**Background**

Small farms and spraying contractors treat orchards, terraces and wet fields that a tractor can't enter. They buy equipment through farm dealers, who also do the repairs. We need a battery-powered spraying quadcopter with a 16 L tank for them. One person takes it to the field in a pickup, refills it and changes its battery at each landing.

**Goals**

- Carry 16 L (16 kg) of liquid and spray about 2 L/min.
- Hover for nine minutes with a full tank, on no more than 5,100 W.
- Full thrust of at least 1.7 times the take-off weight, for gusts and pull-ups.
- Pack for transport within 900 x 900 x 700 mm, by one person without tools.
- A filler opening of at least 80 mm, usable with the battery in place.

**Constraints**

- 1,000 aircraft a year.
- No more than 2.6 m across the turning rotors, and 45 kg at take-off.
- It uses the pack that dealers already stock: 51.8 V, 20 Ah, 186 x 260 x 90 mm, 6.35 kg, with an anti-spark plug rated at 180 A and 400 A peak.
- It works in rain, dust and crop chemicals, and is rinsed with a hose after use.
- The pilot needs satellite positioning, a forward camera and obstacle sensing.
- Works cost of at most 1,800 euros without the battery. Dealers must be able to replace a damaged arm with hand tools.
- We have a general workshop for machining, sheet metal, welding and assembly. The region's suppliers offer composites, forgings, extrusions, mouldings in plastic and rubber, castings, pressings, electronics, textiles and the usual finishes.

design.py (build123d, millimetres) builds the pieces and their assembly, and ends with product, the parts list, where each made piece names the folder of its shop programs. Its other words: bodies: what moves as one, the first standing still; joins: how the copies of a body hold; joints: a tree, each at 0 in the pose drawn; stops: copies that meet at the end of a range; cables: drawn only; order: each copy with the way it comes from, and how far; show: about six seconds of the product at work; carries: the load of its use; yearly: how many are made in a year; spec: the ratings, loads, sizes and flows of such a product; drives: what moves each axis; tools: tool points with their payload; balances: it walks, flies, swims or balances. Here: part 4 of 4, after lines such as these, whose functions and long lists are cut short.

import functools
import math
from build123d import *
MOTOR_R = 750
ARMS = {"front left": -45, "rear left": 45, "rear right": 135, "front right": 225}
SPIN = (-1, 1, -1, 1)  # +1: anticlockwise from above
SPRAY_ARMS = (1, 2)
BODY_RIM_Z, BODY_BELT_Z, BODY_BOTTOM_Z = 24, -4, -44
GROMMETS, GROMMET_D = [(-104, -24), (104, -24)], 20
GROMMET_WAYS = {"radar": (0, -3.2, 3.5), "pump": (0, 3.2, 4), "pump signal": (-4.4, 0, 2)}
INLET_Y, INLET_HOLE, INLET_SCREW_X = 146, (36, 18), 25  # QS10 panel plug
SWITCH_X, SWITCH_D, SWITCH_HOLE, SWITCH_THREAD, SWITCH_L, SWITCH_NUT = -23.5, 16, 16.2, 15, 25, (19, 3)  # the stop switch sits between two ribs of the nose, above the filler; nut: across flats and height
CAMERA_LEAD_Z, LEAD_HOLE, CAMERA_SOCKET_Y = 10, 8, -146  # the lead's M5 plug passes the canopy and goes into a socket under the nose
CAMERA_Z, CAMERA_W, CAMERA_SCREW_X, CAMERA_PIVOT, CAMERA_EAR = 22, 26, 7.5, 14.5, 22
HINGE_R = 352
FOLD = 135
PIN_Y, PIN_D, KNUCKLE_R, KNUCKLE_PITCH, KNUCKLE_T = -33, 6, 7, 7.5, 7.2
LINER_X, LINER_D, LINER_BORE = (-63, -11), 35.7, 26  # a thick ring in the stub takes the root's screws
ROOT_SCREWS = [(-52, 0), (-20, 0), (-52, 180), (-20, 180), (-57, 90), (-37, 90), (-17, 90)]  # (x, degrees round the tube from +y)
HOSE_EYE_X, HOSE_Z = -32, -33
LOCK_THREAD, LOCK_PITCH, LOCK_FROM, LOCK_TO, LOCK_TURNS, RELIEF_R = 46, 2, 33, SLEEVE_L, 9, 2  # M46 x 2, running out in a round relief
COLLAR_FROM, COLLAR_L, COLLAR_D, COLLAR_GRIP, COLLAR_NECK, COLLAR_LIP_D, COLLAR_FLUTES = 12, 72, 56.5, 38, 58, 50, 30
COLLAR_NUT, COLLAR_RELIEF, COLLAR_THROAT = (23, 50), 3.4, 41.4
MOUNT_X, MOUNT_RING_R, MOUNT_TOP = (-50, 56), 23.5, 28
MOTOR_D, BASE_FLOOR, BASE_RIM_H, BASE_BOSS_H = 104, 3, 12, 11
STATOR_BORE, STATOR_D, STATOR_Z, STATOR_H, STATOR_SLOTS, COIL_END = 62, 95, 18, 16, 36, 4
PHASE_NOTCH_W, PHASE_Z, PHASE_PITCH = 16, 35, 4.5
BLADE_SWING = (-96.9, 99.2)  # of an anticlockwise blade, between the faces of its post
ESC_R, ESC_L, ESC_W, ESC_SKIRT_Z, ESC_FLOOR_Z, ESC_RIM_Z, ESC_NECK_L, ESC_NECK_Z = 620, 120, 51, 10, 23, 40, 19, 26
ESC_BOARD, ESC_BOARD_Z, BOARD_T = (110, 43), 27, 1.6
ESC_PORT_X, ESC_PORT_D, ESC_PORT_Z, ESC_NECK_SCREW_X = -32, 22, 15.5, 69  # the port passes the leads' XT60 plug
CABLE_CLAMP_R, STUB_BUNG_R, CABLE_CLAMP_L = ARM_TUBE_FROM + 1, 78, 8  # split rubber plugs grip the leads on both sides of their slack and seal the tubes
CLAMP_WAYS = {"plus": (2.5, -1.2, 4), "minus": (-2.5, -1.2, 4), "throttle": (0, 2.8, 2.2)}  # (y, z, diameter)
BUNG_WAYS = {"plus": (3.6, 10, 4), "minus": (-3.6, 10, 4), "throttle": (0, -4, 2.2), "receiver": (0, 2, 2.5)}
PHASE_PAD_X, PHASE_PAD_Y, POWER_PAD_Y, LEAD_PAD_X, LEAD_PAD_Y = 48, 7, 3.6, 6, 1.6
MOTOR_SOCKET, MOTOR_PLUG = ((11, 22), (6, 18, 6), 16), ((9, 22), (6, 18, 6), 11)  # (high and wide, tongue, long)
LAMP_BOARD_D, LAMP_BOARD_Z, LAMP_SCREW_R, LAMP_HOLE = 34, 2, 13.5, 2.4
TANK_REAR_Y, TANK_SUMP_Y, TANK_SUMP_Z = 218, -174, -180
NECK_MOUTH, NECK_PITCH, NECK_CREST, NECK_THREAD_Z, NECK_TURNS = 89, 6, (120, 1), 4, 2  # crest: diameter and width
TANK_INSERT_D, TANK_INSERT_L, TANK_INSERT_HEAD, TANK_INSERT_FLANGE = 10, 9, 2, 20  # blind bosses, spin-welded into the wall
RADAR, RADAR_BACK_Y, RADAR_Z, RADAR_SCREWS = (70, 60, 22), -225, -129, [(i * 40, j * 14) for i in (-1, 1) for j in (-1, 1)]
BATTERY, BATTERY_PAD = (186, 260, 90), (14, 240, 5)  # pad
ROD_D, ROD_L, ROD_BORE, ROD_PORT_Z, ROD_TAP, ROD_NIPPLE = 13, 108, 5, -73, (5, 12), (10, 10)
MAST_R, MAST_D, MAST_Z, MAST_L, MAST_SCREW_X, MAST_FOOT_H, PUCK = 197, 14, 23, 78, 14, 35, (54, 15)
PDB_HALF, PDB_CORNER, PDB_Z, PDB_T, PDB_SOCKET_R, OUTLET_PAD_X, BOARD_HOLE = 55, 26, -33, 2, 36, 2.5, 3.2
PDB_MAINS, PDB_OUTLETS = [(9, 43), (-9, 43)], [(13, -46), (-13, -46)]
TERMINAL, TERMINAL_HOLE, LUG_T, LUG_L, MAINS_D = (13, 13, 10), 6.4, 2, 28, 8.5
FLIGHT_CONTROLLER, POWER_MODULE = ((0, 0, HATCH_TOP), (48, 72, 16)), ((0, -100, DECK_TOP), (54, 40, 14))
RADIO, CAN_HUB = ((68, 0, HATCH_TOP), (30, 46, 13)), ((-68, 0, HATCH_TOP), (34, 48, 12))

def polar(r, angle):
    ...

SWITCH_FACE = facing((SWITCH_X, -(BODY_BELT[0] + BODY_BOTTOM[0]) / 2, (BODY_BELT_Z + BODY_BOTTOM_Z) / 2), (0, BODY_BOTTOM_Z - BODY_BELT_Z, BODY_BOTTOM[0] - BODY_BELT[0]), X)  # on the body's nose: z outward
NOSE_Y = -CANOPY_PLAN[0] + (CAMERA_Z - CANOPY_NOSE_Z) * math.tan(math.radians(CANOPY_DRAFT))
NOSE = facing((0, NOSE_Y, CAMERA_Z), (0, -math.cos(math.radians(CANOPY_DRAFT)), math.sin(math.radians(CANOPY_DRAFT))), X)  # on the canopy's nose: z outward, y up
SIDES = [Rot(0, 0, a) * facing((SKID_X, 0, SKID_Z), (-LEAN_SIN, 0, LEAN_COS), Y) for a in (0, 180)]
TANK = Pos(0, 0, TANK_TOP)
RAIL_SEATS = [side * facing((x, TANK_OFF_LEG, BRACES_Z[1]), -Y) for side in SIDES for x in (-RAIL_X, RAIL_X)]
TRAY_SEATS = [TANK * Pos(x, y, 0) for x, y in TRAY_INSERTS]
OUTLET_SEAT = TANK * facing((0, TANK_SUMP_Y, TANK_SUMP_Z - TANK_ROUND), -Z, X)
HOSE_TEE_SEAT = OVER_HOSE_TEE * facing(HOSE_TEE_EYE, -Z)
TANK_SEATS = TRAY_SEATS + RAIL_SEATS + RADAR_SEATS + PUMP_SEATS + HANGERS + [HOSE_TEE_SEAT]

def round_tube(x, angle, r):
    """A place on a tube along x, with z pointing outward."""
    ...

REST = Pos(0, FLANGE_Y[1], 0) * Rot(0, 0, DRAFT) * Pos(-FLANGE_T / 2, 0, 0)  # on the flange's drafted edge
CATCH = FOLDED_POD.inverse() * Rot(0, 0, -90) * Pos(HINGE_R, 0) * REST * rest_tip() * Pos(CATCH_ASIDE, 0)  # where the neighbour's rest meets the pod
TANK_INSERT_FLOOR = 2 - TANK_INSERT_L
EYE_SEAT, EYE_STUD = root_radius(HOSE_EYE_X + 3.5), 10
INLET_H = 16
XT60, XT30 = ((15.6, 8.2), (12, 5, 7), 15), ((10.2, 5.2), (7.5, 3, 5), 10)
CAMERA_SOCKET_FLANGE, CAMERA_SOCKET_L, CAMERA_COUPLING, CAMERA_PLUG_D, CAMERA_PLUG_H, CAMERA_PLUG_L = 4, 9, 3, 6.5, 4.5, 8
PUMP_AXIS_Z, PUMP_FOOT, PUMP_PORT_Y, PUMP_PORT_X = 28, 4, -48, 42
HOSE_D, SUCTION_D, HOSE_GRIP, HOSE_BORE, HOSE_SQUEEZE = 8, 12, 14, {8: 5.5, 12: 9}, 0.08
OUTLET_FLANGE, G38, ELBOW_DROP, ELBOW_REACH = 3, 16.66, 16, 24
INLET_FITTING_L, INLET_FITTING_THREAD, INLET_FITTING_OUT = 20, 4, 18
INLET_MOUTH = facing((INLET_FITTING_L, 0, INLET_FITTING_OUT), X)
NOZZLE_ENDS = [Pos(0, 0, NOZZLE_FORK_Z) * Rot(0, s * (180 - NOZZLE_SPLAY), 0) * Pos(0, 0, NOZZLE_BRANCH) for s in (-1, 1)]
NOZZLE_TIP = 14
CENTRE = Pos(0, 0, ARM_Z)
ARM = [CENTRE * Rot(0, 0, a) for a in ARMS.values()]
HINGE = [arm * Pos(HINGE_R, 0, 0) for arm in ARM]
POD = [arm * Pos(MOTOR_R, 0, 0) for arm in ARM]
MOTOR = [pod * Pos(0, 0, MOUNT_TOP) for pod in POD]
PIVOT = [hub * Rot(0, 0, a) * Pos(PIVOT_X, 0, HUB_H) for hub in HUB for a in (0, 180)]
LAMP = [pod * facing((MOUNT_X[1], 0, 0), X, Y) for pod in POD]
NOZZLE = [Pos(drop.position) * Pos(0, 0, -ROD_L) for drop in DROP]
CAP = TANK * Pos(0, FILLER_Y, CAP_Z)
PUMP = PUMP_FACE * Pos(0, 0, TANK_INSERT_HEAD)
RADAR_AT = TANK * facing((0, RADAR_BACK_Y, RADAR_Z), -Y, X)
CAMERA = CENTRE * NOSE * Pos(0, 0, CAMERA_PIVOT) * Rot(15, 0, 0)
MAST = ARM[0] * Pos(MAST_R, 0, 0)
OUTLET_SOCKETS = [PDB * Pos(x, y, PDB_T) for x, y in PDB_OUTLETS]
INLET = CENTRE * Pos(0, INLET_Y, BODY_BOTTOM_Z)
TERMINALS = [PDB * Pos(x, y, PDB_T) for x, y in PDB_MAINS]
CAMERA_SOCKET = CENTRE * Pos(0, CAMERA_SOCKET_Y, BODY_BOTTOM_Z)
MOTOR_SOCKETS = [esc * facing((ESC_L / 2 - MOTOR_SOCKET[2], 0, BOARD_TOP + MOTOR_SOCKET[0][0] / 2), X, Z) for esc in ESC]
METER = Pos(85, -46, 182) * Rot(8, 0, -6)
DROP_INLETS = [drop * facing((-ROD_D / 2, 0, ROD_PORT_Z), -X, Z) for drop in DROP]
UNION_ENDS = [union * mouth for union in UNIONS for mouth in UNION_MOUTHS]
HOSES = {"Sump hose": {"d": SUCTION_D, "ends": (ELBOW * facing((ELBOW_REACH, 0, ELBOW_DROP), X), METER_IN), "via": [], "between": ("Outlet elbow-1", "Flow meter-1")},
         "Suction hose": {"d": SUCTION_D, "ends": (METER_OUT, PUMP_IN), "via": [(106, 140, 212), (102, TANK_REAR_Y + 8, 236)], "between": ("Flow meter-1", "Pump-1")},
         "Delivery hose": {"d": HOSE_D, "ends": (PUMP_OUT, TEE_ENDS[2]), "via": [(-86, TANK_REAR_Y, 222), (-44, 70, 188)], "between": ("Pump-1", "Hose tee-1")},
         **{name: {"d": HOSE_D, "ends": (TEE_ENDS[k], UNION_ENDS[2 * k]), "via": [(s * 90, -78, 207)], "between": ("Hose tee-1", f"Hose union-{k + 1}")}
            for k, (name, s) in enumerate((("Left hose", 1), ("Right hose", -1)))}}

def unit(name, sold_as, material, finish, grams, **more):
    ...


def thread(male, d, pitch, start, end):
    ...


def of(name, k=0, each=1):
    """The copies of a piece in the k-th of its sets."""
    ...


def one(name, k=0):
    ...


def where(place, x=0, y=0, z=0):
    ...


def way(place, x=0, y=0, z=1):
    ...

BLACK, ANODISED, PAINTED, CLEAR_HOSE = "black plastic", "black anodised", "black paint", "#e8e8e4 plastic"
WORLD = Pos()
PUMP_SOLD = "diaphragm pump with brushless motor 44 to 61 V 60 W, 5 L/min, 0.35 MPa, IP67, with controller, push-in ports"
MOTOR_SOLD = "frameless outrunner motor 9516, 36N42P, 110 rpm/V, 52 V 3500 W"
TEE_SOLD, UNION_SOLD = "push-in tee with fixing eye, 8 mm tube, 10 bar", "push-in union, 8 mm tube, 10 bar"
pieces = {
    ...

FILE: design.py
    **unit("Power module", "power module 60 V in, 5 V 3 A and 12 V 3 A out, fused", "aluminium", ANODISED, 41),
    **unit("Radio", "radio receiver 2.4 GHz with telemetry and video link, 12 V 3 W", "ABS", BLACK, 30), **unit("CAN hub", "CAN hub, 12 V", "ABS", BLACK, 35),
    **unit("Camera", "FPV camera 12 V 2 W, IP67", "aluminium", BLACK, 24, threads=[thread(False, 3, 0.5, (s * CAMERA_W / 2, 0, 0), (s * (CAMERA_W / 2 - 5), 0, 0)) for s in (-1, 1)]),
    **unit("Satellite receiver", "GNSS receiver with compass, CAN, 5 V 0.5 W", "ASA", "white plastic", 40),
    "Catch magnet": {"bought": "MAGNET 12x4", "finish": "black epoxy"},
    **unit("Stop pin", "slotted spring pin ISO 8752 4 x 26, heavy duty, stainless", "stainless steel", "blackened stainless steel", 1.6),
    **unit("Hose eye", "hose eye 8 mm with M4 stud", "PA6", BLACK, 1.5, threads=[thread(True, 4, 0.7, (0, 0, 0), (0, 0, -EYE_STUD))]),
    **unit("Hinge bush", "wrapped composite bush 6 x 8 x 6", "mild steel strip with sintered bronze and PTFE lining", "tin-plated steel", 0.99),
    **unit("Thermal pad", "insulating thermal gap pad 38 x 22 x 1, 5 W/mK", "silicone", "grey rubber", 2.5),
    **unit("Stator", MOTOR_SOLD, "electrical steel and copper", "copper", 430), **unit("Magnet ring", MOTOR_SOLD, "neodymium", "nickel", 95),
    **unit("Shaft circlip", "shaft circlip DIN 471 12 x 1, groove 11.5 x 1.1", "spring steel", "blackened spring steel", 0.5),
    **unit("Disc spring", "disc spring DIN 2093 C, 16 x 8.2 x 0.4, 154 N, stainless", "stainless spring steel 301", "blackened stainless steel", 0.47, flexible=True),
    **unit("Blade washer", "ptfe washer M8, 8.4 x 16 x 1.6", "ptfe", BLACK, 0.5),
    **unit("Drop fitting", "one-touch swivel elbow PL8-M5 for 8 mm tube, stainless stem, 10 bar", "PBT", "#d8d8d8 plastic", 8, threads=[thread(True, 5, 0.8, (0, 0, 0), (0, 0, -INLET_FITTING_THREAD))]),
    **unit("Nozzle body", "twin nozzle body M10x1 with seal and anti-drip valve, 10 bar", "acetal", BLACK, 48, threads=[thread(False, ROD_NIPPLE[0], 1, (0, 0, 0), (0, 0, -ROD_NIPPLE[1] - 1))]),
    **unit("Nozzle cap", "twist-lock nozzle cap with 110-015 flat fan tip and seal, 0.6 L/min at 3 bar", "acetal", "#4e9c6c plastic", 7),
    **unit("Tank insert", "spin-weld blind boss for a 10 mm hole, HDPE with a brass M4 thread", "HDPE", "white plastic", 3, threads=[thread(False, 4, 0.7, (0, 0, TANK_INSERT_HEAD), (0, 0, TANK_INSERT_FLOOR))]),
    **unit("Hanger spacer", "aluminium round spacer M4 x 6, plain, outside 10", "aluminium", ANODISED, 1),
    **unit("Cap vent", "umbrella vent valve for a 6 mm hole", "rubber", "black rubber", 1),
    **unit("Battery", "lithium polymer battery 14S 51.8 V 20 Ah 25C, cased, with protection board, fuse and thermistor", "PC-ABS", "glossy black plastic", 6350),
    **unit("Battery pad", "self-adhesive anti-slip strip 14 x 5, cut to 240", "rubber", "black rubber", 19),
    **unit("Cable clamp", "split rubber cable plug for a 37 mm tube, three ways", "rubber", "black rubber", 9), **unit("Stub bung", "split rubber cable plug for a 36 mm tube, four ways", "rubber", "black rubber", 9),
    **unit("Battery strap", "webbing strap, a 25 mm band with cam buckle", "webbing", "black fabric", 25, flexible=True),
    **unit("Radar", "obstacle radar 24 GHz, 12 V 3 W, IP67", "PBT", "#303032 plastic", 130),
    **unit("Pump", PUMP_SOLD, "PP", BLACK, 300), **unit("Pump rotor", PUMP_SOLD, "steel", "steel", 88),
    **unit("Tank outlet", "spin-weld tank outlet G3/8 with strainer", "HDPE", "white plastic", 6, threads=[thread(False, G38, 1.337, (0, 0, OUTLET_FLANGE), (0, 0, -6.5))]),
    **unit("Outlet elbow", "push-in elbow G3/8, 12 mm tube, plastic, with O-ring", "acetal", BLACK, 18, threads=[thread(True, G38, 1.337, (0, 0, 0), (0, 0, -8))]),
    **unit("Flow meter", "turbine flow meter 0.3 to 10 L/min, 5 V, 12 mm push-in", "acetal", BLACK, 45),
    **unit("Hose tee", TEE_SOLD, "PBT", BLACK, 14), **unit("Tee collar", TEE_SOLD, "acetal", "blue plastic", 0.6),
    **unit("Hose union", UNION_SOLD, "PBT", BLACK, 8), **unit("Union collar", UNION_SOLD, "acetal", "blue plastic", 0.6),
    **{name: {"bought": f"polyurethane tube {hose['d']} x {HOSE_BORE[hose['d']]}, 10 bar, cut to length ({name.lower()})", "material": "TPU", "finish": CLEAR_HOSE, "tube": hose["d"]} for name, hose in HOSES.items()},
}

ARM_PIECES = {"Hinge sleeve": 1, "Hinge bush": 3, "Arm tube": 1, "Cable clamp": 1, "Controller case": 1, "Controller board": 1, "Thermal pad": 1, "Controller lid": 1, "Lid screw": 4,
              "Controller strap": 1, "Strap screw": 2, "Neck screw": 1, "Motor saddle": 1, "Mount cap": 1, "Catch magnet": 1, "Mount screw": 2, "Motor bolt": 4, "Nozzle plate": 1,
              "Plate screw": 2, "Lamp lens": 1, "Lamp board": 1, "Lamp screw": 2, "Motor base": 1, "Stator": 1, "Bearing outer ring": 2, "Sleeve dowel": 1, "Motor socket": 1, "Motor plug": 1}
DROP_PIECES = {"Drop rod": 1, "Drop screw": 1, "Drop boot": 1, "Drop fitting": 1, "Nozzle body": 1, "Nozzle cap": 2}
ROTOR_PIECES = {"Bell cap": 1, "Bearing inner ring": 2, "Bearing spacer": 1, "Motor shaft": 1, "Shaft circlip": 1, "Rotor ring": 1, "Magnet ring": 1, "Hub": 1, "Hub screw": 4, "Hub strap": 1,
                "Post screw": 2, "Pivot sleeve": 2, "Disc spring": 4, "Blade washer": 4, "Pivot screw": 2}
DECK_NUTS, CAMERA_NUTS, RADAR_NUTS = of("Clinch nut", 0, 10), of("Clinch nut", 5, 2), of("Clinch nut", 3, 4)
STUBS = ["Mast stub-1", *of("Stub", 0, 3)]
BLADES = [of("CCW blade" if spin > 0 else "CW blade", k // 2, 2) for k, spin in enumerate(SPIN)]
UNLOCKED = 360 * LOCK_TURNS
OFF_THREAD = 360 * math.ceil((LOCK_TO - COLLAR_FROM - COLLAR_NUT[0] + 1) / LOCK_PITCH)


def gather(table, k):
    return [copy for name, each in table.items() for copy in of(name, k, each)]


bodies, joints, stops, drives = {"frame": ["Body-1"], "pump rotor": ["Pump rotor-1"], "cap": ["Filler cap-1", "Cap gasket-1", "Cap vent-1"]}, [], [], []
joins = [*[[nut, "Lower deck-1", "press"] for nut in of("Deck nut", 0, 24)],  # clinched
         *[[nut, sheet, "press"] for sheet, nuts in (("Deck-1", DECK_NUTS), ("Camera bracket-1", CAMERA_NUTS), ("Radar bracket-1", RADAR_NUTS)) for nut in nuts],  # clinched
         *[[copy, "Tank-1", "weld"] for copy in of("Tank insert", 0, len(TANK_SEATS))],
         ["Tank outlet-1", "Tank-1", "weld"], *[[seal, "Deck-1", "glue"] for seal in of("Rim seal", 0, 2)],
         ["Power module-1", "Deck-1", "glue"], *[[f"{name}-1", "Hatch plate-1", "glue"] for name in ("Flight controller", "Radio", "CAN hub")],  # on foam tape
         *[[copy, "Distribution board-1", "solder"] for copy in of("Arm fuse", 0, 4) + of("Arm socket", 0, 4) + of("Outlet socket", 0, 2) + of("Mains terminal", 0, 2)],
         *[[one(f"{name} plug", k), one(f"{name} socket", k), "press"] for name, count in (("Arm", 4), ("Outlet", 2), ("Motor", 4)) for k in range(count)],
         ["Battery plug-1", "Power inlet-1", "press"],  # these plugs hold by their sprung contacts
         ["Mast-1", "Mast foot-1", "glue"], ["Satellite receiver-1", "Mast-1", "glue"],
         *[[one("Foot", k), one("Skid", k // 2), "press"] for k in range(4)], *[[one("Stop pin", k), one("Leg", k), "press"] for k in range(4)],
         *[[one("Brace", k), leg, "clamp"] for k in range(4) for leg in of("Leg", k // 2, 2)],
         *[[one("Drop boot", k), one("Drop rod", k), "press"] for k in range(2)],
         *[[one("Nozzle cap", k), one("Nozzle body", k // 2), "press"] for k in range(4)],  # a quarter-turn bayonet
         *[[strap, "Battery-1", "tie"] for strap in of("Battery strap", 0, 2)],  # drawn tight by a cam buckle
         ["Cap gasket-1", "Filler cap-1", "press"], *[[pad, "Battery tray-1", "glue"] for pad in of("Battery pad", 0, 2)],
         *[[copy, "Body-1", "snap"] for copy in of("Grommet", 0, 2)],
         *[[copy, "Hose tee-1", "press"] for copy in of("Tee collar", 0, 3)], *[[one("Union collar", k), one("Hose union", k // 2), "press"] for k in range(4)],
         *[[f"{name}-1", fitting, "press" if fitting.startswith("Hose") else "clamp"] for name, hose in HOSES.items() for fitting in hose["between"]],  # push-in ports grip by their collets and seal on O-rings
         *[[hose, one("Tee collar", k), "clamp"] for k, hose in enumerate(("Left hose-1", "Right hose-1", "Delivery hose-1"))],
         *[[hose, one("Union collar", 2 * k), "clamp"] for k, hose in enumerate(("Left hose-1", "Right hose-1"))]]
for k, side in enumerate(ARMS):
    bodies[f"{side} arm"] = gather(ARM_PIECES, k) + (gather(DROP_PIECES, SPRAY_ARMS.index(k)) if k in SPRAY_ARMS else [])
    bodies[f"{side} collar"] = of("Lock collar", k) + of("Collar ring", k)
    bodies[f"{side} rotor"] = gather(ROTOR_PIECES, k)
    joints += [{"name": f"{side} fold", "type": "hinge", "on": "frame", "moves": f"{side} arm", "at": where(HINGE[k], 0, PIN_Y), "axis": [0, 0, -1], "range": [0, FOLD],
                "after": {f"{side} lock": UNLOCKED, f"{side} blade 1": 90, f"{side} blade 2": -90}},
               {"name": f"{side} lock", "type": "screw", "on": f"{side} arm", "moves": f"{side} collar", "at": where(HINGE[k]), "axis": way(ARM[k], 1, 0, 0), "pitch": LOCK_PITCH,
                "range": [0, OFF_THREAD], "comes_out": True, "holds_by": [one("Collar ring", k), one("Arm tube", k)]},
               {"name": f"{side} rotor", "type": "hinge", "on": f"{side} arm", "moves": f"{side} rotor", "at": where(MOTOR[k]), "axis": [0, 0, SPIN[k]]}]
    for i, blade in enumerate(BLADES[k]):
        bodies[f"{side} blade {i + 1}"] = [blade]
        joints.append({"name": f"{side} blade {i + 1}", "type": "hinge", "on": f"{side} rotor", "moves": f"{side} blade {i + 1}", "at": where(PIVOT[2 * k + i]), "axis": [0, 0, 1],
                       "range": sorted(SPIN[k] * end for end in BLADE_SWING), "holds_by": [one("Blade washer", 4 * k + 2 * i), blade]})
        stops += [{"joint": f"{side} blade {i + 1}", "at": SPIN[k] * end, "between": [blade, one("Hub", k)]} for end in BLADE_SWING]
    stops += [{"joint": f"{side} fold", "at": 0, "between": [one("Hinge sleeve", k), one("Hinge root", k)]},
              {"joint": f"{side} fold", "at": FOLD, "between": [one("Catch magnet", k), one("Arm rest", (k - 1) % 4)]}]
    drives.append({"joint": f"{side} rotor", "by": [one("Stator", k), one("Magnet ring", k)], "rated": 3.6, "peak": 6.9, "speed": 4300 * 6, "brake": False})
    joins += [[one("Arm tube", k), one("Hinge sleeve", k), "glue"], [one("Cable clamp", k), one("Arm tube", k), "press"], [one("Stub bung", k), STUBS[k], "press"],
              [one("Sleeve dowel", k), one("Hinge sleeve", k), "press"], [one("Stub dowel", k), one("Root clamp", 4 + k), "press"], [one("Motor socket", k), one("Controller board", k), "solder"],
              *[[bush, one("Hinge sleeve", k), "press"] for bush in of("Hinge bush", k, 3)],
              *[[one(half, k), one(held, k), "clamp"] for half in ("Motor saddle", "Mount cap") for held in ("Arm tube", "Lamp lens")],
              [one("Catch magnet", k), one("Mount cap", k), "glue"], [one("Thermal pad", k), one("Controller lid", k), "glue"], [one("Stator", k), one("Motor base", k), "glue"],
              *[[ring, one("Motor base", k), "glue"] for ring in of("Bearing outer ring", k, 2)], *[[ring, one("Motor shaft", k), "press"] for ring in of("Bearing inner ring", k, 2)],
              [one("Motor shaft", k), one("Bell cap", k), "press"], [one("Bell cap", k), one("Rotor ring", k), "press"], [one("Magnet ring", k), one("Rotor ring", k), "glue"],
              [one("Shaft circlip", k), one("Motor shaft", k), "snap"], [one("Pin clip", k), one("Hinge pin", k), "snap"]]
joints.append({"name": "cap", "type": "screw", "on": "frame", "moves": "cap", "at": where(CAP), "axis": [0, 0, 1], "pitch": NECK_PITCH, "range": [0, 360 * (NECK_TURNS + 2.5)], "comes_out": True})
joints.append({"name": "pump", "type": "hinge", "on": "frame", "moves": "pump rotor", "at": where(PUMP, 0, 0, PUMP_AXIS_Z), "axis": [0, 0, 1]})
drives.append({"joint": "pump", "by": ["Pump-1", "Pump rotor-1"], "rated": 0.15, "peak": 0.3, "speed": 3000 * 6, "brake": False})


def put(names, travel=0, place=WORLD, x=0, y=0, z=None):
    """A step: it comes from above, or from that way in the place's own axes."""
    step = {"put": [names] if isinstance(names, str) else names}
    return {**step, "from": way(place, x, y, (not (x or y)) if z is None else z), "travel": travel} if travel else step


def each(names, places, travel):
    return [put(name, travel, place) for name, place in zip(names, places)]


def group(name, steps):
    return {"group": name, "steps": steps}


def side_frame(s):
    side, tees = SIDES[s], of("Tee half", s, 4)
    return group(f"side frame {s + 1}", [
        put(tees[::2]), put(of("Skid", s) + of("Leg", s, 2), 30, side, y=-1), put(tees[1::2], 30, side, y=-1),
        put(of("Tee screw", s, 4), 45, side, y=-1), put(of("Tee nut", s, 4), 15, side, y=1),
        put(one("Brace", 2 * s), 400, side), put(of("Stop pin", s, 2), 30, side, y=-1), put(one("Brace", 2 * s + 1), 180, side),
        put(of("Brace screw", s, 4), 30, side, y=-1), put(of("Brace nut", s, 4), 15, side, y=1),
        put(of("Leg socket", s, 2), 50, side), put(of("Leg screw", s, 2), 45, side, y=-1), put(of("Leg nut", s, 2), 15, side, y=1),
        put(one("Foot", 2 * s), 60, side, x=-1), put(one("Foot", 2 * s + 1), 60, side, x=1)])


def stub_unit(k):
    hinge = HINGE[k]
    return group(f"stub {k + 1}", [
        put(STUBS[k]), put(of("Stub liner", k), 70, hinge, x=1), put(of("Hinge root", k), 80, hinge, x=1),
        *each(of("Root screw", k, len(ROOT_SCREWS)), [hinge * round_tube(x, a, 0) for x, a in ROOT_SCREWS], 15),
        put(of("Hose eye", k), 15, z=-1), put(of("Arm rest", k), 15, hinge * REST, y=1), put(of("Rest screw", k, 2), 15, hinge * REST, y=1)])


def motor_unit(k):
    """Both bearings are pressed on by their inner rings, and their outer rings slide into the base."""
    outer, inner = of("Bearing outer ring", k, 2), of("Bearing inner ring", k, 2)
    bell = group(f"bell {k + 1}", [put(of("Rotor ring", k)), put(of("Magnet ring", k), 30), put(of("Bell cap", k), 15), put(of("Motor shaft", k), 60),
                                   put([outer[1], inner[1]], 45, z=-1), put(of("Bearing spacer", k), 35, z=-1)])
    return [bell, group(f"motor {k + 1}", [put(of("Motor base", k)), put(of("Stator", k), 30), put(f"@bell {k + 1}", 60), put([outer[0], inner[0]], 20, z=-1), put(of("Shaft circlip", k), 10, z=-1)])]


def arm_unit(k):
    arm, washers, discs, n = ARM[k], of("Blade washer", k, 4), of("Disc spring", k, 4), k + 1
    lamp = group(f"lamp {n}", [put(of("Lamp lens", k)), put(of("Lamp board", k), 20, arm, x=-1), put(of("Lamp screw", k, 2), 20, arm, x=-1)])
    collar = group(f"collar {n}", [put(of("Lock collar", k)), put(of("Collar ring", k), 12, arm, x=1)])
    board = group(f"controller {n}", [put(of("Controller board", k)), put(of("Motor socket", k), 10)])
    lid = group(f"lid {n}", [put(of("Controller lid", k)), put(of("Thermal pad", k), 10, z=-1)])
    steps = [put(of("Hinge sleeve", k)), put(of("Hinge bush", k, 3), 45), put(of("Arm tube", k), 60, arm, x=1), put(of("Sleeve dowel", k), 10, arm, y=-1), put(f"@collar {n}", 440, arm, x=1),
             put(of("Controller case", k), 25), put(of("Controller strap", k), 40, z=-1), put(of("Strap screw", k, 2), 25, z=-1), put(of("Neck screw", k), 20),
             put(f"@controller {n}", 25), put(of("Cable clamp", k), 25, arm, x=-1),
             put(of("Motor saddle", k), 30), put(f"@lamp {n}", 30, z=-1), put(of("Mount cap", k), 30, z=-1), put(of("Mount screw", k, 2), 30, z=-1), put(of("Catch magnet", k), 8, arm * CATCH, z=-1),
             put(f"@motor {n}", 20), put(of("Motor bolt", k, 4), 55, z=-1), {"put": of("Motor plug", k), "path": [way(arm, MOTOR_PLUG[1][2] + 0.5, 0, 0), [0, 0, 50]]},
             put(f"@lid {n}", 20), put(of("Lid screw", k, 4), 35), put(f"@drop {n}" if k in SPRAY_ARMS else of("Nozzle plate", k), 10, z=-1), put(of("Plate screw", k, 2), 20, z=-1),
             put(of("Hub", k), 10), put(of("Hub screw", k, 4), 35), put(of("Pivot sleeve", k, 2), 20), put(discs[::2], 20), put(discs[1::2], 20),
             put(washers[::2], 20), put(BLADES[k], 20), put(washers[1::2], 10),
             put(of("Hub strap", k), 10), put(of("Post screw", k, 2) + of("Pivot screw", k, 2), 35)]
    drop = [group(f"drop {n}", [put(of("Drop rod", d)), put(of("Drop boot", d), 60), put(of("Nozzle plate", k), 10), put(of("Drop screw", d), 20), put(of("Drop fitting", d), 10, arm, x=-1),
                                put(of("Nozzle body", d), 15, z=-1), *each(of("Nozzle cap", d, 2), [NOZZLE[d] * end for end in NOZZLE_ENDS], 12)]) for d, j in enumerate(SPRAY_ARMS) if j == k]
    return [collar, board, lamp, lid, *drop, *motor_unit(k), group(f"arm {n}", steps)]


order = [
    put("Tank-1"), *each(of("Tank insert", 0, len(TANK_SEATS)), TANK_SEATS, 15),
    put("Tank outlet-1", 35, z=-1), put("Outlet elbow-1", 15, z=-1), put(["Pump-1", "Pump rotor-1"], 20, y=1), put(of("Pump screw", 0, 4), 20, y=1),
    group("radar bracket", [put("Radar bracket-1"), put(RADAR_NUTS, 8, y=1)]), put("@radar bracket", 15, z=-1),
    put(of("Tank screw", 5, 2), 20, z=-1), put("Radar-1", 20, y=-1), put(of("Radar screw", 0, 4), 30, y=-1),
    put("Battery tray-1", 60), *each(of("Tank screw", 0, 10), TRAY_SEATS + RAIL_SEATS, 15), put(of("Battery pad", 0, 2), 10),
    put("Flow meter-1", 30, z=-1), put(["Hose tee-1", *of("Tee collar", 0, 3)], 30, z=-1), put("Fitting screw-1", 25, HOSE_TEE_SEAT),
    *[put(of("Hose union", k) + of("Union collar", k, 2), 30, z=-1) for k in range(2)], *[{"put": [f"{name}-1"], "in_place": "threaded"} for name in HOSES],
    *[step for s in range(2) for step in (side_frame(s), put(of("Hanger spacer", s, 2), 10, SIDES[s], y=-1), put(f"@side frame {s + 1}", 40, SIDES[s], y=-1), put(of("Hanger screw", s, 2), 35, SIDES[s], y=-1))],
    group("body", [put("Body-1"), put(of("Grommet", 0, 2), 10, z=-1), put("Power inlet-1", 25, z=-1), put(of("Inlet screw", 0, 2), 15), put("Camera socket-1", 15, z=-1), put("Panel nut-1", 15),
                   put("Stop switch-1", 30, SWITCH_FACE), put("Switch nut-1", 25, SWITCH_FACE, z=-1)]),
    put("@body", 30), put(of("Socket screw", 0, 8), 25), put(of("Socket nut", 0, 8), 10, z=-1),
    group("lower deck", [put("Lower deck-1"), put(of("Deck nut", 0, 16), 8, z=-1), put(of("Deck nut", 2, 8), 8)]), put("@lower deck", 60), put(of("Flange screw", 0, 8), 30, z=-1),
    put(of("Root clamp", 0, 4), 60),
    *[step for k in range(4) for step in (stub_unit(k), put(f"@stub {k + 1}", 125, ARM[k], x=1))],
    *[step for k in range(4) for step in (group(f"clamp {k + 1}", [put(one("Root clamp", 4 + k)), put(of("Stub dowel", k), 12)]), put(f"@clamp {k + 1}", 35))],
    group("deck", [put("Deck-1"), put(DECK_NUTS, 8, z=-1), put("Rim seal-1", 10, z=-1), put("Rim seal-2", 10), put("Power module-1", 15)]), put("@deck", 15), put(of("Deck bolt", 0, 16), 70),
    put("Mast foot-1", 15), put(of("Mast screw", 0, 2), 20), put("Mast-1", 20), put("Satellite receiver-1", 15),
    *[step for k in range(4) for step in (*arm_unit(k), put(f"@arm {k + 1}", 45, ARM[k], x=1, y=-0.04), put(of("Hinge pin", k), 65), put(of("Pin clip", k), 12, ARM[k], x=-1),
                                          put(of("Stub bung", k), 50, ARM[k], x=-1))],
    group("board", [put("Distribution board-1"), put(of("Arm fuse", 0, 4) + of("Arm socket", 0, 4) + of("Outlet socket", 0, 2) + of("Mains terminal", 0, 2), 10)]), put("@board", 70), put(of("Board screw", 0, 4), 70),
    {"put": of("Mains lug", 0, 2), "path": [[0, 0, 25], [0, -20, 0], [0, 0, 45]]}, put(of("Lug screw", 0, 2), 60), put(of("Arm plug", 0, 4) + of("Outlet plug", 0, 2), 60),
    group("hatch", [put("Hatch plate-1"), put(["Flight controller-1", "Radio-1", "CAN hub-1"], 15)]), put("@hatch", 15), put(of("Hatch screw", 0, 4), 25),
    group("camera bracket", [put("Camera bracket-1"), put(CAMERA_NUTS, 25, NOSE)]),
    group("canopy", [put("Canopy-1"), put("@camera bracket", 10, NOSE), put(of("Camera screw", 0, 2), 10, NOSE, z=-1), put("Camera-1", 25, NOSE),
                     put("Camera screw-3", 10, x=-1), put("Camera screw-4", 10, x=1)]),
    put("@canopy", 130), put(of("Canopy screw", 0, 6), 35), put("Camera plug-1", 8, z=-1),
    group("cap", [put("Filler cap-1"), put("Cap gasket-1", 35, z=-1), put("Cap vent-1", 8)]), {**put("@cap", 35), "lead": NECK_PITCH, "at": where(CAP)},
    {"put": ["Battery-1"], "path": [[0, 0, 7], [0, 290, 0]]}, {"put": of("Battery strap", 0, 2), "in_place": "threaded"}, put("Battery plug-1", 15, z=-1)]


def cable(d, finish, *runs):
    """Each run is a body, a place and points in that place's axes."""
    spots = [(body, Vector(where(place, *p))) for body, place, *points in runs for p in points]
    heading = [(spots[min(i + 1, len(spots) - 1)][1] - p).normalized() if i == 0 else (p - spots[i - 1][1]).normalized() if i == len(spots) - 1 else
               ((p - spots[i - 1][1]).normalized() + (spots[i + 1][1] - p).normalized()).normalized() for i, (body, p) in enumerate(spots)]
    return {"d": d, "finish": finish, "through": [[body, [round(v, 2) for v in p], [round(v, 3) for v in h]] for (body, p), h in zip(spots, heading)]}


def socket_of(module, end, x=0):
    """The last two points of a lead that goes into the front (-1) or rear (1) of a module."""
    (mx, my, mz), (w, l, h) = module
    return [(mx + x, my + end * (l / 2 + reach), mz + h / 2) for reach in (4, -4)]


def coil(start, lead):
    """From the bung on, leads lie coiled in the stub, which gives the 60 mm that folding draws out."""
    return [*through(STUB_BUNG_R, BUNG_WAYS[lead]), *[(104 + 18 * i, *polar(11, start + 90 * i)) for i in range(10)], (HINGE_R + LINER_X[0], *CLAMP_WAYS[lead][:2])]


def through(x, lead_way):
    """Two points on a lead's way through a split plug."""
    return [(x + dx, *lead_way[:2]) for dx in (-3, CABLE_CLAMP_L + 3)]


def grommet_way(k, lead):
    return "frame", CENTRE * Pos(*GROMMETS[k], BODY_BOTTOM_Z), *[(*GROMMET_WAYS[lead][:2], z) for z in (-5, 9)]


# Supply rails:
#   51.8 V, 105 A in hover, 310 A for seconds: battery (fuse and protection inside) - QS10 plug, the isolator - 6 AWG pair - lugs - distribution board.
#   51.8 V, 26 A in hover, 78 A for seconds to each arm: 125 A fuse - XT60 - 12 AWG pair through stub, hinge and tube - controller board - motor plug - three phase leads - stator.
#     The phases carry 40 A in hover and 80 A at full thrust, for which the motor needs 43.5 V of the loaded pack's 44.7. Each controller limits its current and its heat.
#   51.8 V, 1.2 A: 5 A fuse - XT30 - pump, which has its own driver.   51.8 V, 1 A: 5 A fuse - XT30 - power module.
#   5 V, 3 A from the power module: flight controller, satellite receiver, flow meter.   12 V, 3 A from it through the CAN hub: radio, camera, radar.
#   12 V, 0.1 A from each controller board: its lamp, by a JST PH plug.
# Signals: a throttle lead from the flight controller to each controller board and to the pump; flow meter and satellite receiver to the flight controller;
# radar to the CAN hub; camera to the radio, by its plug under the nose. There are no brakes or encoders. The pilot disarms by radio;
# the stop switch goes to the flight controller, which holds the motors off on the ground and ignores the switch in the air.
RED, DARK = "red rubber", "black rubber"
PLUG_TOP = PDB_Z + PDB_T + 2 * XT60[2]
PORT_R = ESC_R + ESC_PORT_X
cables = []
for k, side in enumerate(ARMS):
    arm, end = f"{side} arm", (-1, 1, 1, -1)[k]
    for s, finish, start, lead in ((1, RED, 0, "plus"), (-1, DARK, 180, "minus")):
        y = s * POWER_PAD_Y
        cables.append(cable(4, finish, ("frame", ARM[k], (PDB_SOCKET_R, y, PLUG_TOP), (PDB_SOCKET_R + 1, y, PLUG_TOP + 3), (54, y, 10), *coil(start, lead)),
                            (arm, ARM[k], *through(CABLE_CLAMP_R, CLAMP_WAYS[lead]), (PORT_R - 40, y, -6), (PORT_R, y, 16), (PORT_R, y, ESC_BOARD_Z))))
        cables.append(cable(1.4, finish, (arm, ARM[k], (PORT_R + LEAD_PAD_X, s * LEAD_PAD_Y, ESC_BOARD_Z), (PORT_R + 5, s * LEAD_PAD_Y, 17), (PORT_R + 30, s, 0), (MOTOR_R, 0, s)),
                            (arm, LAMP[k], (-s, 0, -12), (-s, 0, LAMP_BOARD_Z))))
    cables.append(cable(2.2, "white rubber", ("frame", CENTRE, *socket_of(FLIGHT_CONTROLLER, end, (14, 14, -14, -14)[k])[::-1], ((12, 12, -12, -12)[k], end * 52, 28), ((17, 17, -17, -17)[k], end * 44, 12)),
                        ("frame", ARM[k], (58, 0, -2), *coil(270, "throttle")), (arm, ARM[k], *through(CABLE_CLAMP_R, CLAMP_WAYS["throttle"]), (PORT_R - 40, 0, 2), (PORT_R - 5, 0, 17), (PORT_R - LEAD_PAD_X, 0, ESC_BOARD_Z))))
    # a braided sleeve bundles the leads across the hinge and keeps them off its edges
    cables.append(cable(10, "black fabric", ("frame", HINGE[k], (LINER_X[0], 0, 0), (LINER_X[1], 0, 0)), (arm, ARM[k], (CABLE_CLAMP_R - 3, 0, 0), (CABLE_CLAMP_R, 0, 0))))
    for y in (-PHASE_PITCH, 0, PHASE_PITCH):
        cables.append(cable(3, DARK, (arm, MOTOR_SOCKETS[k], (0, -y, MOTOR_SOCKET[2] + MOTOR_PLUG[2])),
                            (arm, POD[k], (-MOTOR_D / 2, y, PHASE_Z), (-44, y, PHASE_Z + 1), (-39, y, MOUNT_TOP + STATOR_Z - COIL_END))))
for (x, y), terminal, finish in zip(PDB_MAINS, TERMINALS, (RED, DARK)):
    s, lug_z = math.copysign(1, x), TERMINAL[2] + MAINS_D / 2
    cables.append(cable(MAINS_D, finish, ("frame", INLET, (x, 0, INLET_H), (x, -1, INLET_H + 6), (x, -14, INLET_H + 24), (x, -38, INLET_H + 24)), ("frame", terminal, (0, LUG_L + 8, lug_z + 1), (0, LUG_L, lug_z))))
    cables.append(cable(MAINS_D, finish, ("frame", INLET, (x, 0, -28), (x + s, 1, -36), (s * 20, 10, -56), (s * 44, 16, -68), (s * 68, 2, -72), (s * 72, BATTERY[1] / 2 - INLET_Y, -72))))
for d, k in enumerate(SPRAY_ARMS):
    s, arm = (1, -1)[d], f"{list(ARMS)[k]} arm"
    cables.append(cable(HOSE_D, CLEAR_HOSE, ("frame", UNION_ENDS[2 * d + 1], (0, 0, -HOSE_GRIP), (0, 0, 12)), ("frame", WORLD, (s * 178, 100, 275), (s * 176, 98, 345), (s * 143, 94, 440)),
                        ("frame", ARM[k], (190, -s * 18, -48), (250, 0, HOSE_Z), (HINGE_R + HOSE_EYE_X, 0, HOSE_Z)),
                        (arm, ARM[k], (450, 0, HOSE_Z), (620, 0, HOSE_Z), (672, 0, HOSE_Z - 3), (703, 0, -56)), (arm, DROP_INLETS[d] * INLET_MOUTH, (0, 0, 6), (0, 0, -HOSE_GRIP))))
cables += [
    cable(3, DARK, ("frame", OUTLET_SOCKETS[0], (0, 0, 2 * XT30[2]), (0, -1, 30)), ("frame", CENTRE, (9, -49, 22), (7, -58, 34), *socket_of(POWER_MODULE, 1, 6))),
    cable(2.5, DARK, ("frame", CENTRE, *socket_of(POWER_MODULE, 1, -4)[::-1], *socket_of(FLIGHT_CONTROLLER, -1, -4))),
    cable(2.5, DARK, ("frame", CENTRE, *socket_of(POWER_MODULE, 1, -16)[::-1], (-32, -62, 38), (-54, -46, 38), *socket_of(CAN_HUB, -1, 8))),
    cable(2.5, DARK, ("frame", CENTRE, *socket_of(CAN_HUB, 1, 8)[::-1], (-54, 48, 38), (-26, 58, 40), *socket_of(FLIGHT_CONTROLLER, 1, -6))),
    cable(2.5, DARK, ("frame", CENTRE, *socket_of(RADIO, 1, -6)[::-1], (54, 48, 38), (26, 58, 40), *socket_of(FLIGHT_CONTROLLER, 1, 6))),
    cable(2.5, DARK, ("frame", CENTRE, *socket_of(CAN_HUB, 1, -4)[::-1], (-62, 58, 40), (0, 76, 40), (62, 58, 40), *socket_of(RADIO, 1, 4))),
    cable(2.5, DARK, ("frame", MAST, (0, 0, MAST_Z + MAST_L), (0, 0, 60), (0, 0, 28), (0, 0, 21), (0, 0, 15), (-5, 0, 6), (-22, 0, 0), (-60, 0, 0)), ("frame", ARM[0], *through(STUB_BUNG_R, BUNG_WAYS["receiver"])[::-1], (58, -9, 3)),
          ("frame", CENTRE, (10, -52, 14), (4, -53, 29), *socket_of(FLIGHT_CONTROLLER, -1, 5))),

    cable(2.5, DARK, ("frame", CAMERA, (0, -7, -8)), ("frame", CENTRE, (0, NOSE_Y, CAMERA_LEAD_Z - 1), (0, -170.3, 0), (0, -169.6, -10), (0, -167.5, -40)),
          ("frame", CAMERA_SOCKET, *[(0, -CAMERA_PLUG_L - reach, -CAMERA_SOCKET_FLANGE - CAMERA_PLUG_H) for reach in (4, 0)])),
    cable(2.5, DARK, ("frame", CAMERA_SOCKET, (0, 0, CAMERA_SOCKET_L), (0, 2, 20)), ("frame", CENTRE, (0, -100, 10), (19, -60, 13), (25, -49, 27), (42, -46, 41), *socket_of(RADIO, -1, -6))),
    cable(2.5, DARK, ("frame", CENTRE * SWITCH_FACE, (0, 0, -SWITCH_L), (0, 0, -SWITCH_L - 6)), ("frame", CENTRE, (-20, -100, 2), (-9, -55, 12), (-7, -52, 28), *socket_of(FLIGHT_CONTROLLER, -1, -9))),
    cable(3.5, DARK, ("frame", RADAR_AT, (-RADAR[0] / 2, 26, 12), (-50, 28, 12)), ("frame", WORLD, (-88, -228, 251), (-116, -206, 263), (-141, -185, 290), (-151, -158, 332), (-145, -120, 367), (-125, -97, 397), (-108, -88, 424), (-100, -64, 433), (-103, -32, 448)),
          grommet_way(0, "radar"), ("frame", CENTRE, (-106, -20, 24), (-96, -34, 40), (-80, -42, 38), *socket_of(CAN_HUB, -1, -6))),
    cable(3.5, DARK, ("frame", METER, (14, 12, -16), (24, 20, -20)), ("frame", WORLD, (134, -50, 192), (180, -96, 268), (188, -102, 335), (150, -96, 405), (112, -94, 428), (100, -66, 432), (103, -32, 448)),
          grommet_way(1, "radar"), ("frame", CENTRE, (106, -20, 24), (92, -40, 41), (40, -58, 44), (12, -52, 38), *socket_of(FLIGHT_CONTROLLER, -1, 9))),
    cable(4, DARK, ("frame", PUMP, (0, 55, PUMP_AXIS_Z), (6, 63, PUMP_AXIS_Z), (24, 63, PUMP_AXIS_Z)), ("frame", WORLD, (-70, TANK_REAR_Y + 24, 354), (-108, TANK_REAR_Y - 14, 365), (-108, 120, 390), (-104, 50, 420), (-103, -6, 440)),
          grommet_way(0, "pump"), ("frame", CENTRE, (-98, -13, -16), (-78, -6, -6), (-48, -10, 10), (-20, -34, 12)), ("frame", OUTLET_SOCKETS[1], (0, 0, 28), (0, 0, 2 * XT30[2]))),
    cable(2, "white rubber", ("frame", PUMP, (6, 55, PUMP_AXIS_Z + 4), (11, 61, PUMP_AXIS_Z + 4), (26, 61, PUMP_AXIS_Z + 4)), ("frame", WORLD, (-73, TANK_REAR_Y + 28, 353), (-112, TANK_REAR_Y - 12, 364), (-112, 120, 388), (-108, 50, 417), (-107, -8, 436)),
          grommet_way(0, "pump signal"), ("frame", CENTRE, (-108, 0, 24), (-94, 36, 41), (-40, 62, 46), (-4, 54, 40), *socket_of(FLIGHT_CONTROLLER, 1)))]


def all_arms(**values):
    return {f"{side} {joint.replace('_', ' ')}": value for side in ARMS for joint, value in values.items()}


product = {
    "name": "Crop-spraying quadcopter, 16 L",
    "yearly": 1000,
    "pieces": pieces, "bodies": bodies, "joins": joins, "joints": joints, "stops": stops, "drives": drives, "order": order, "cables": cables,
    "balances": True,
    "carries": [{"on": ["Tank-1"], "newtons": 160}],
    "tools": [{"on": "Tank-1", "at": where(TANK, 0, -12, -72), "payload_kg": 16}],
    "show": [{"move": {**all_arms(rotor=1440), "pump": 1440}, "seconds": 2.5, "steady": True},
             {"move": all_arms(blade_1=90, blade_2=-90, lock=UNLOCKED), "seconds": 1},
             {"move": all_arms(fold=FOLD), "seconds": 1.3},
             {"move": all_arms(fold=0), "seconds": 1.2},
             {"move": all_arms(blade_1=0, blade_2=0, lock=0), "seconds": 0.8}],
    "spec": {"grams": 21000,  # an estimate, with the battery and an empty tank
             "volts": 51.8, "watts": 5100, "run_hours": 0.15,
             "loads": [{"on": one("Motor base", k), "newtons": 188, "way": [0, 0, 1]} for k in range(4)],  # full thrust
             "flows": [{"of": "water", "bar": 3.5, "in": where(DROP_INLETS[d] * INLET_MOUTH, 0, 0, -HOSE_GRIP - 1), "out": where(NOZZLE[d] * NOZZLE_ENDS[0], 0, 0, NOZZLE_TIP - 4), "bore": 2} for d in range(2)]
             + [{"of": "water", "bar": 3.5, "in": where(OUTLET_SEAT), "out": where(end, 0, 0, -HOSE_GRIP - 2), "bore": 5} for end in UNION_ENDS[1::2]]},
}
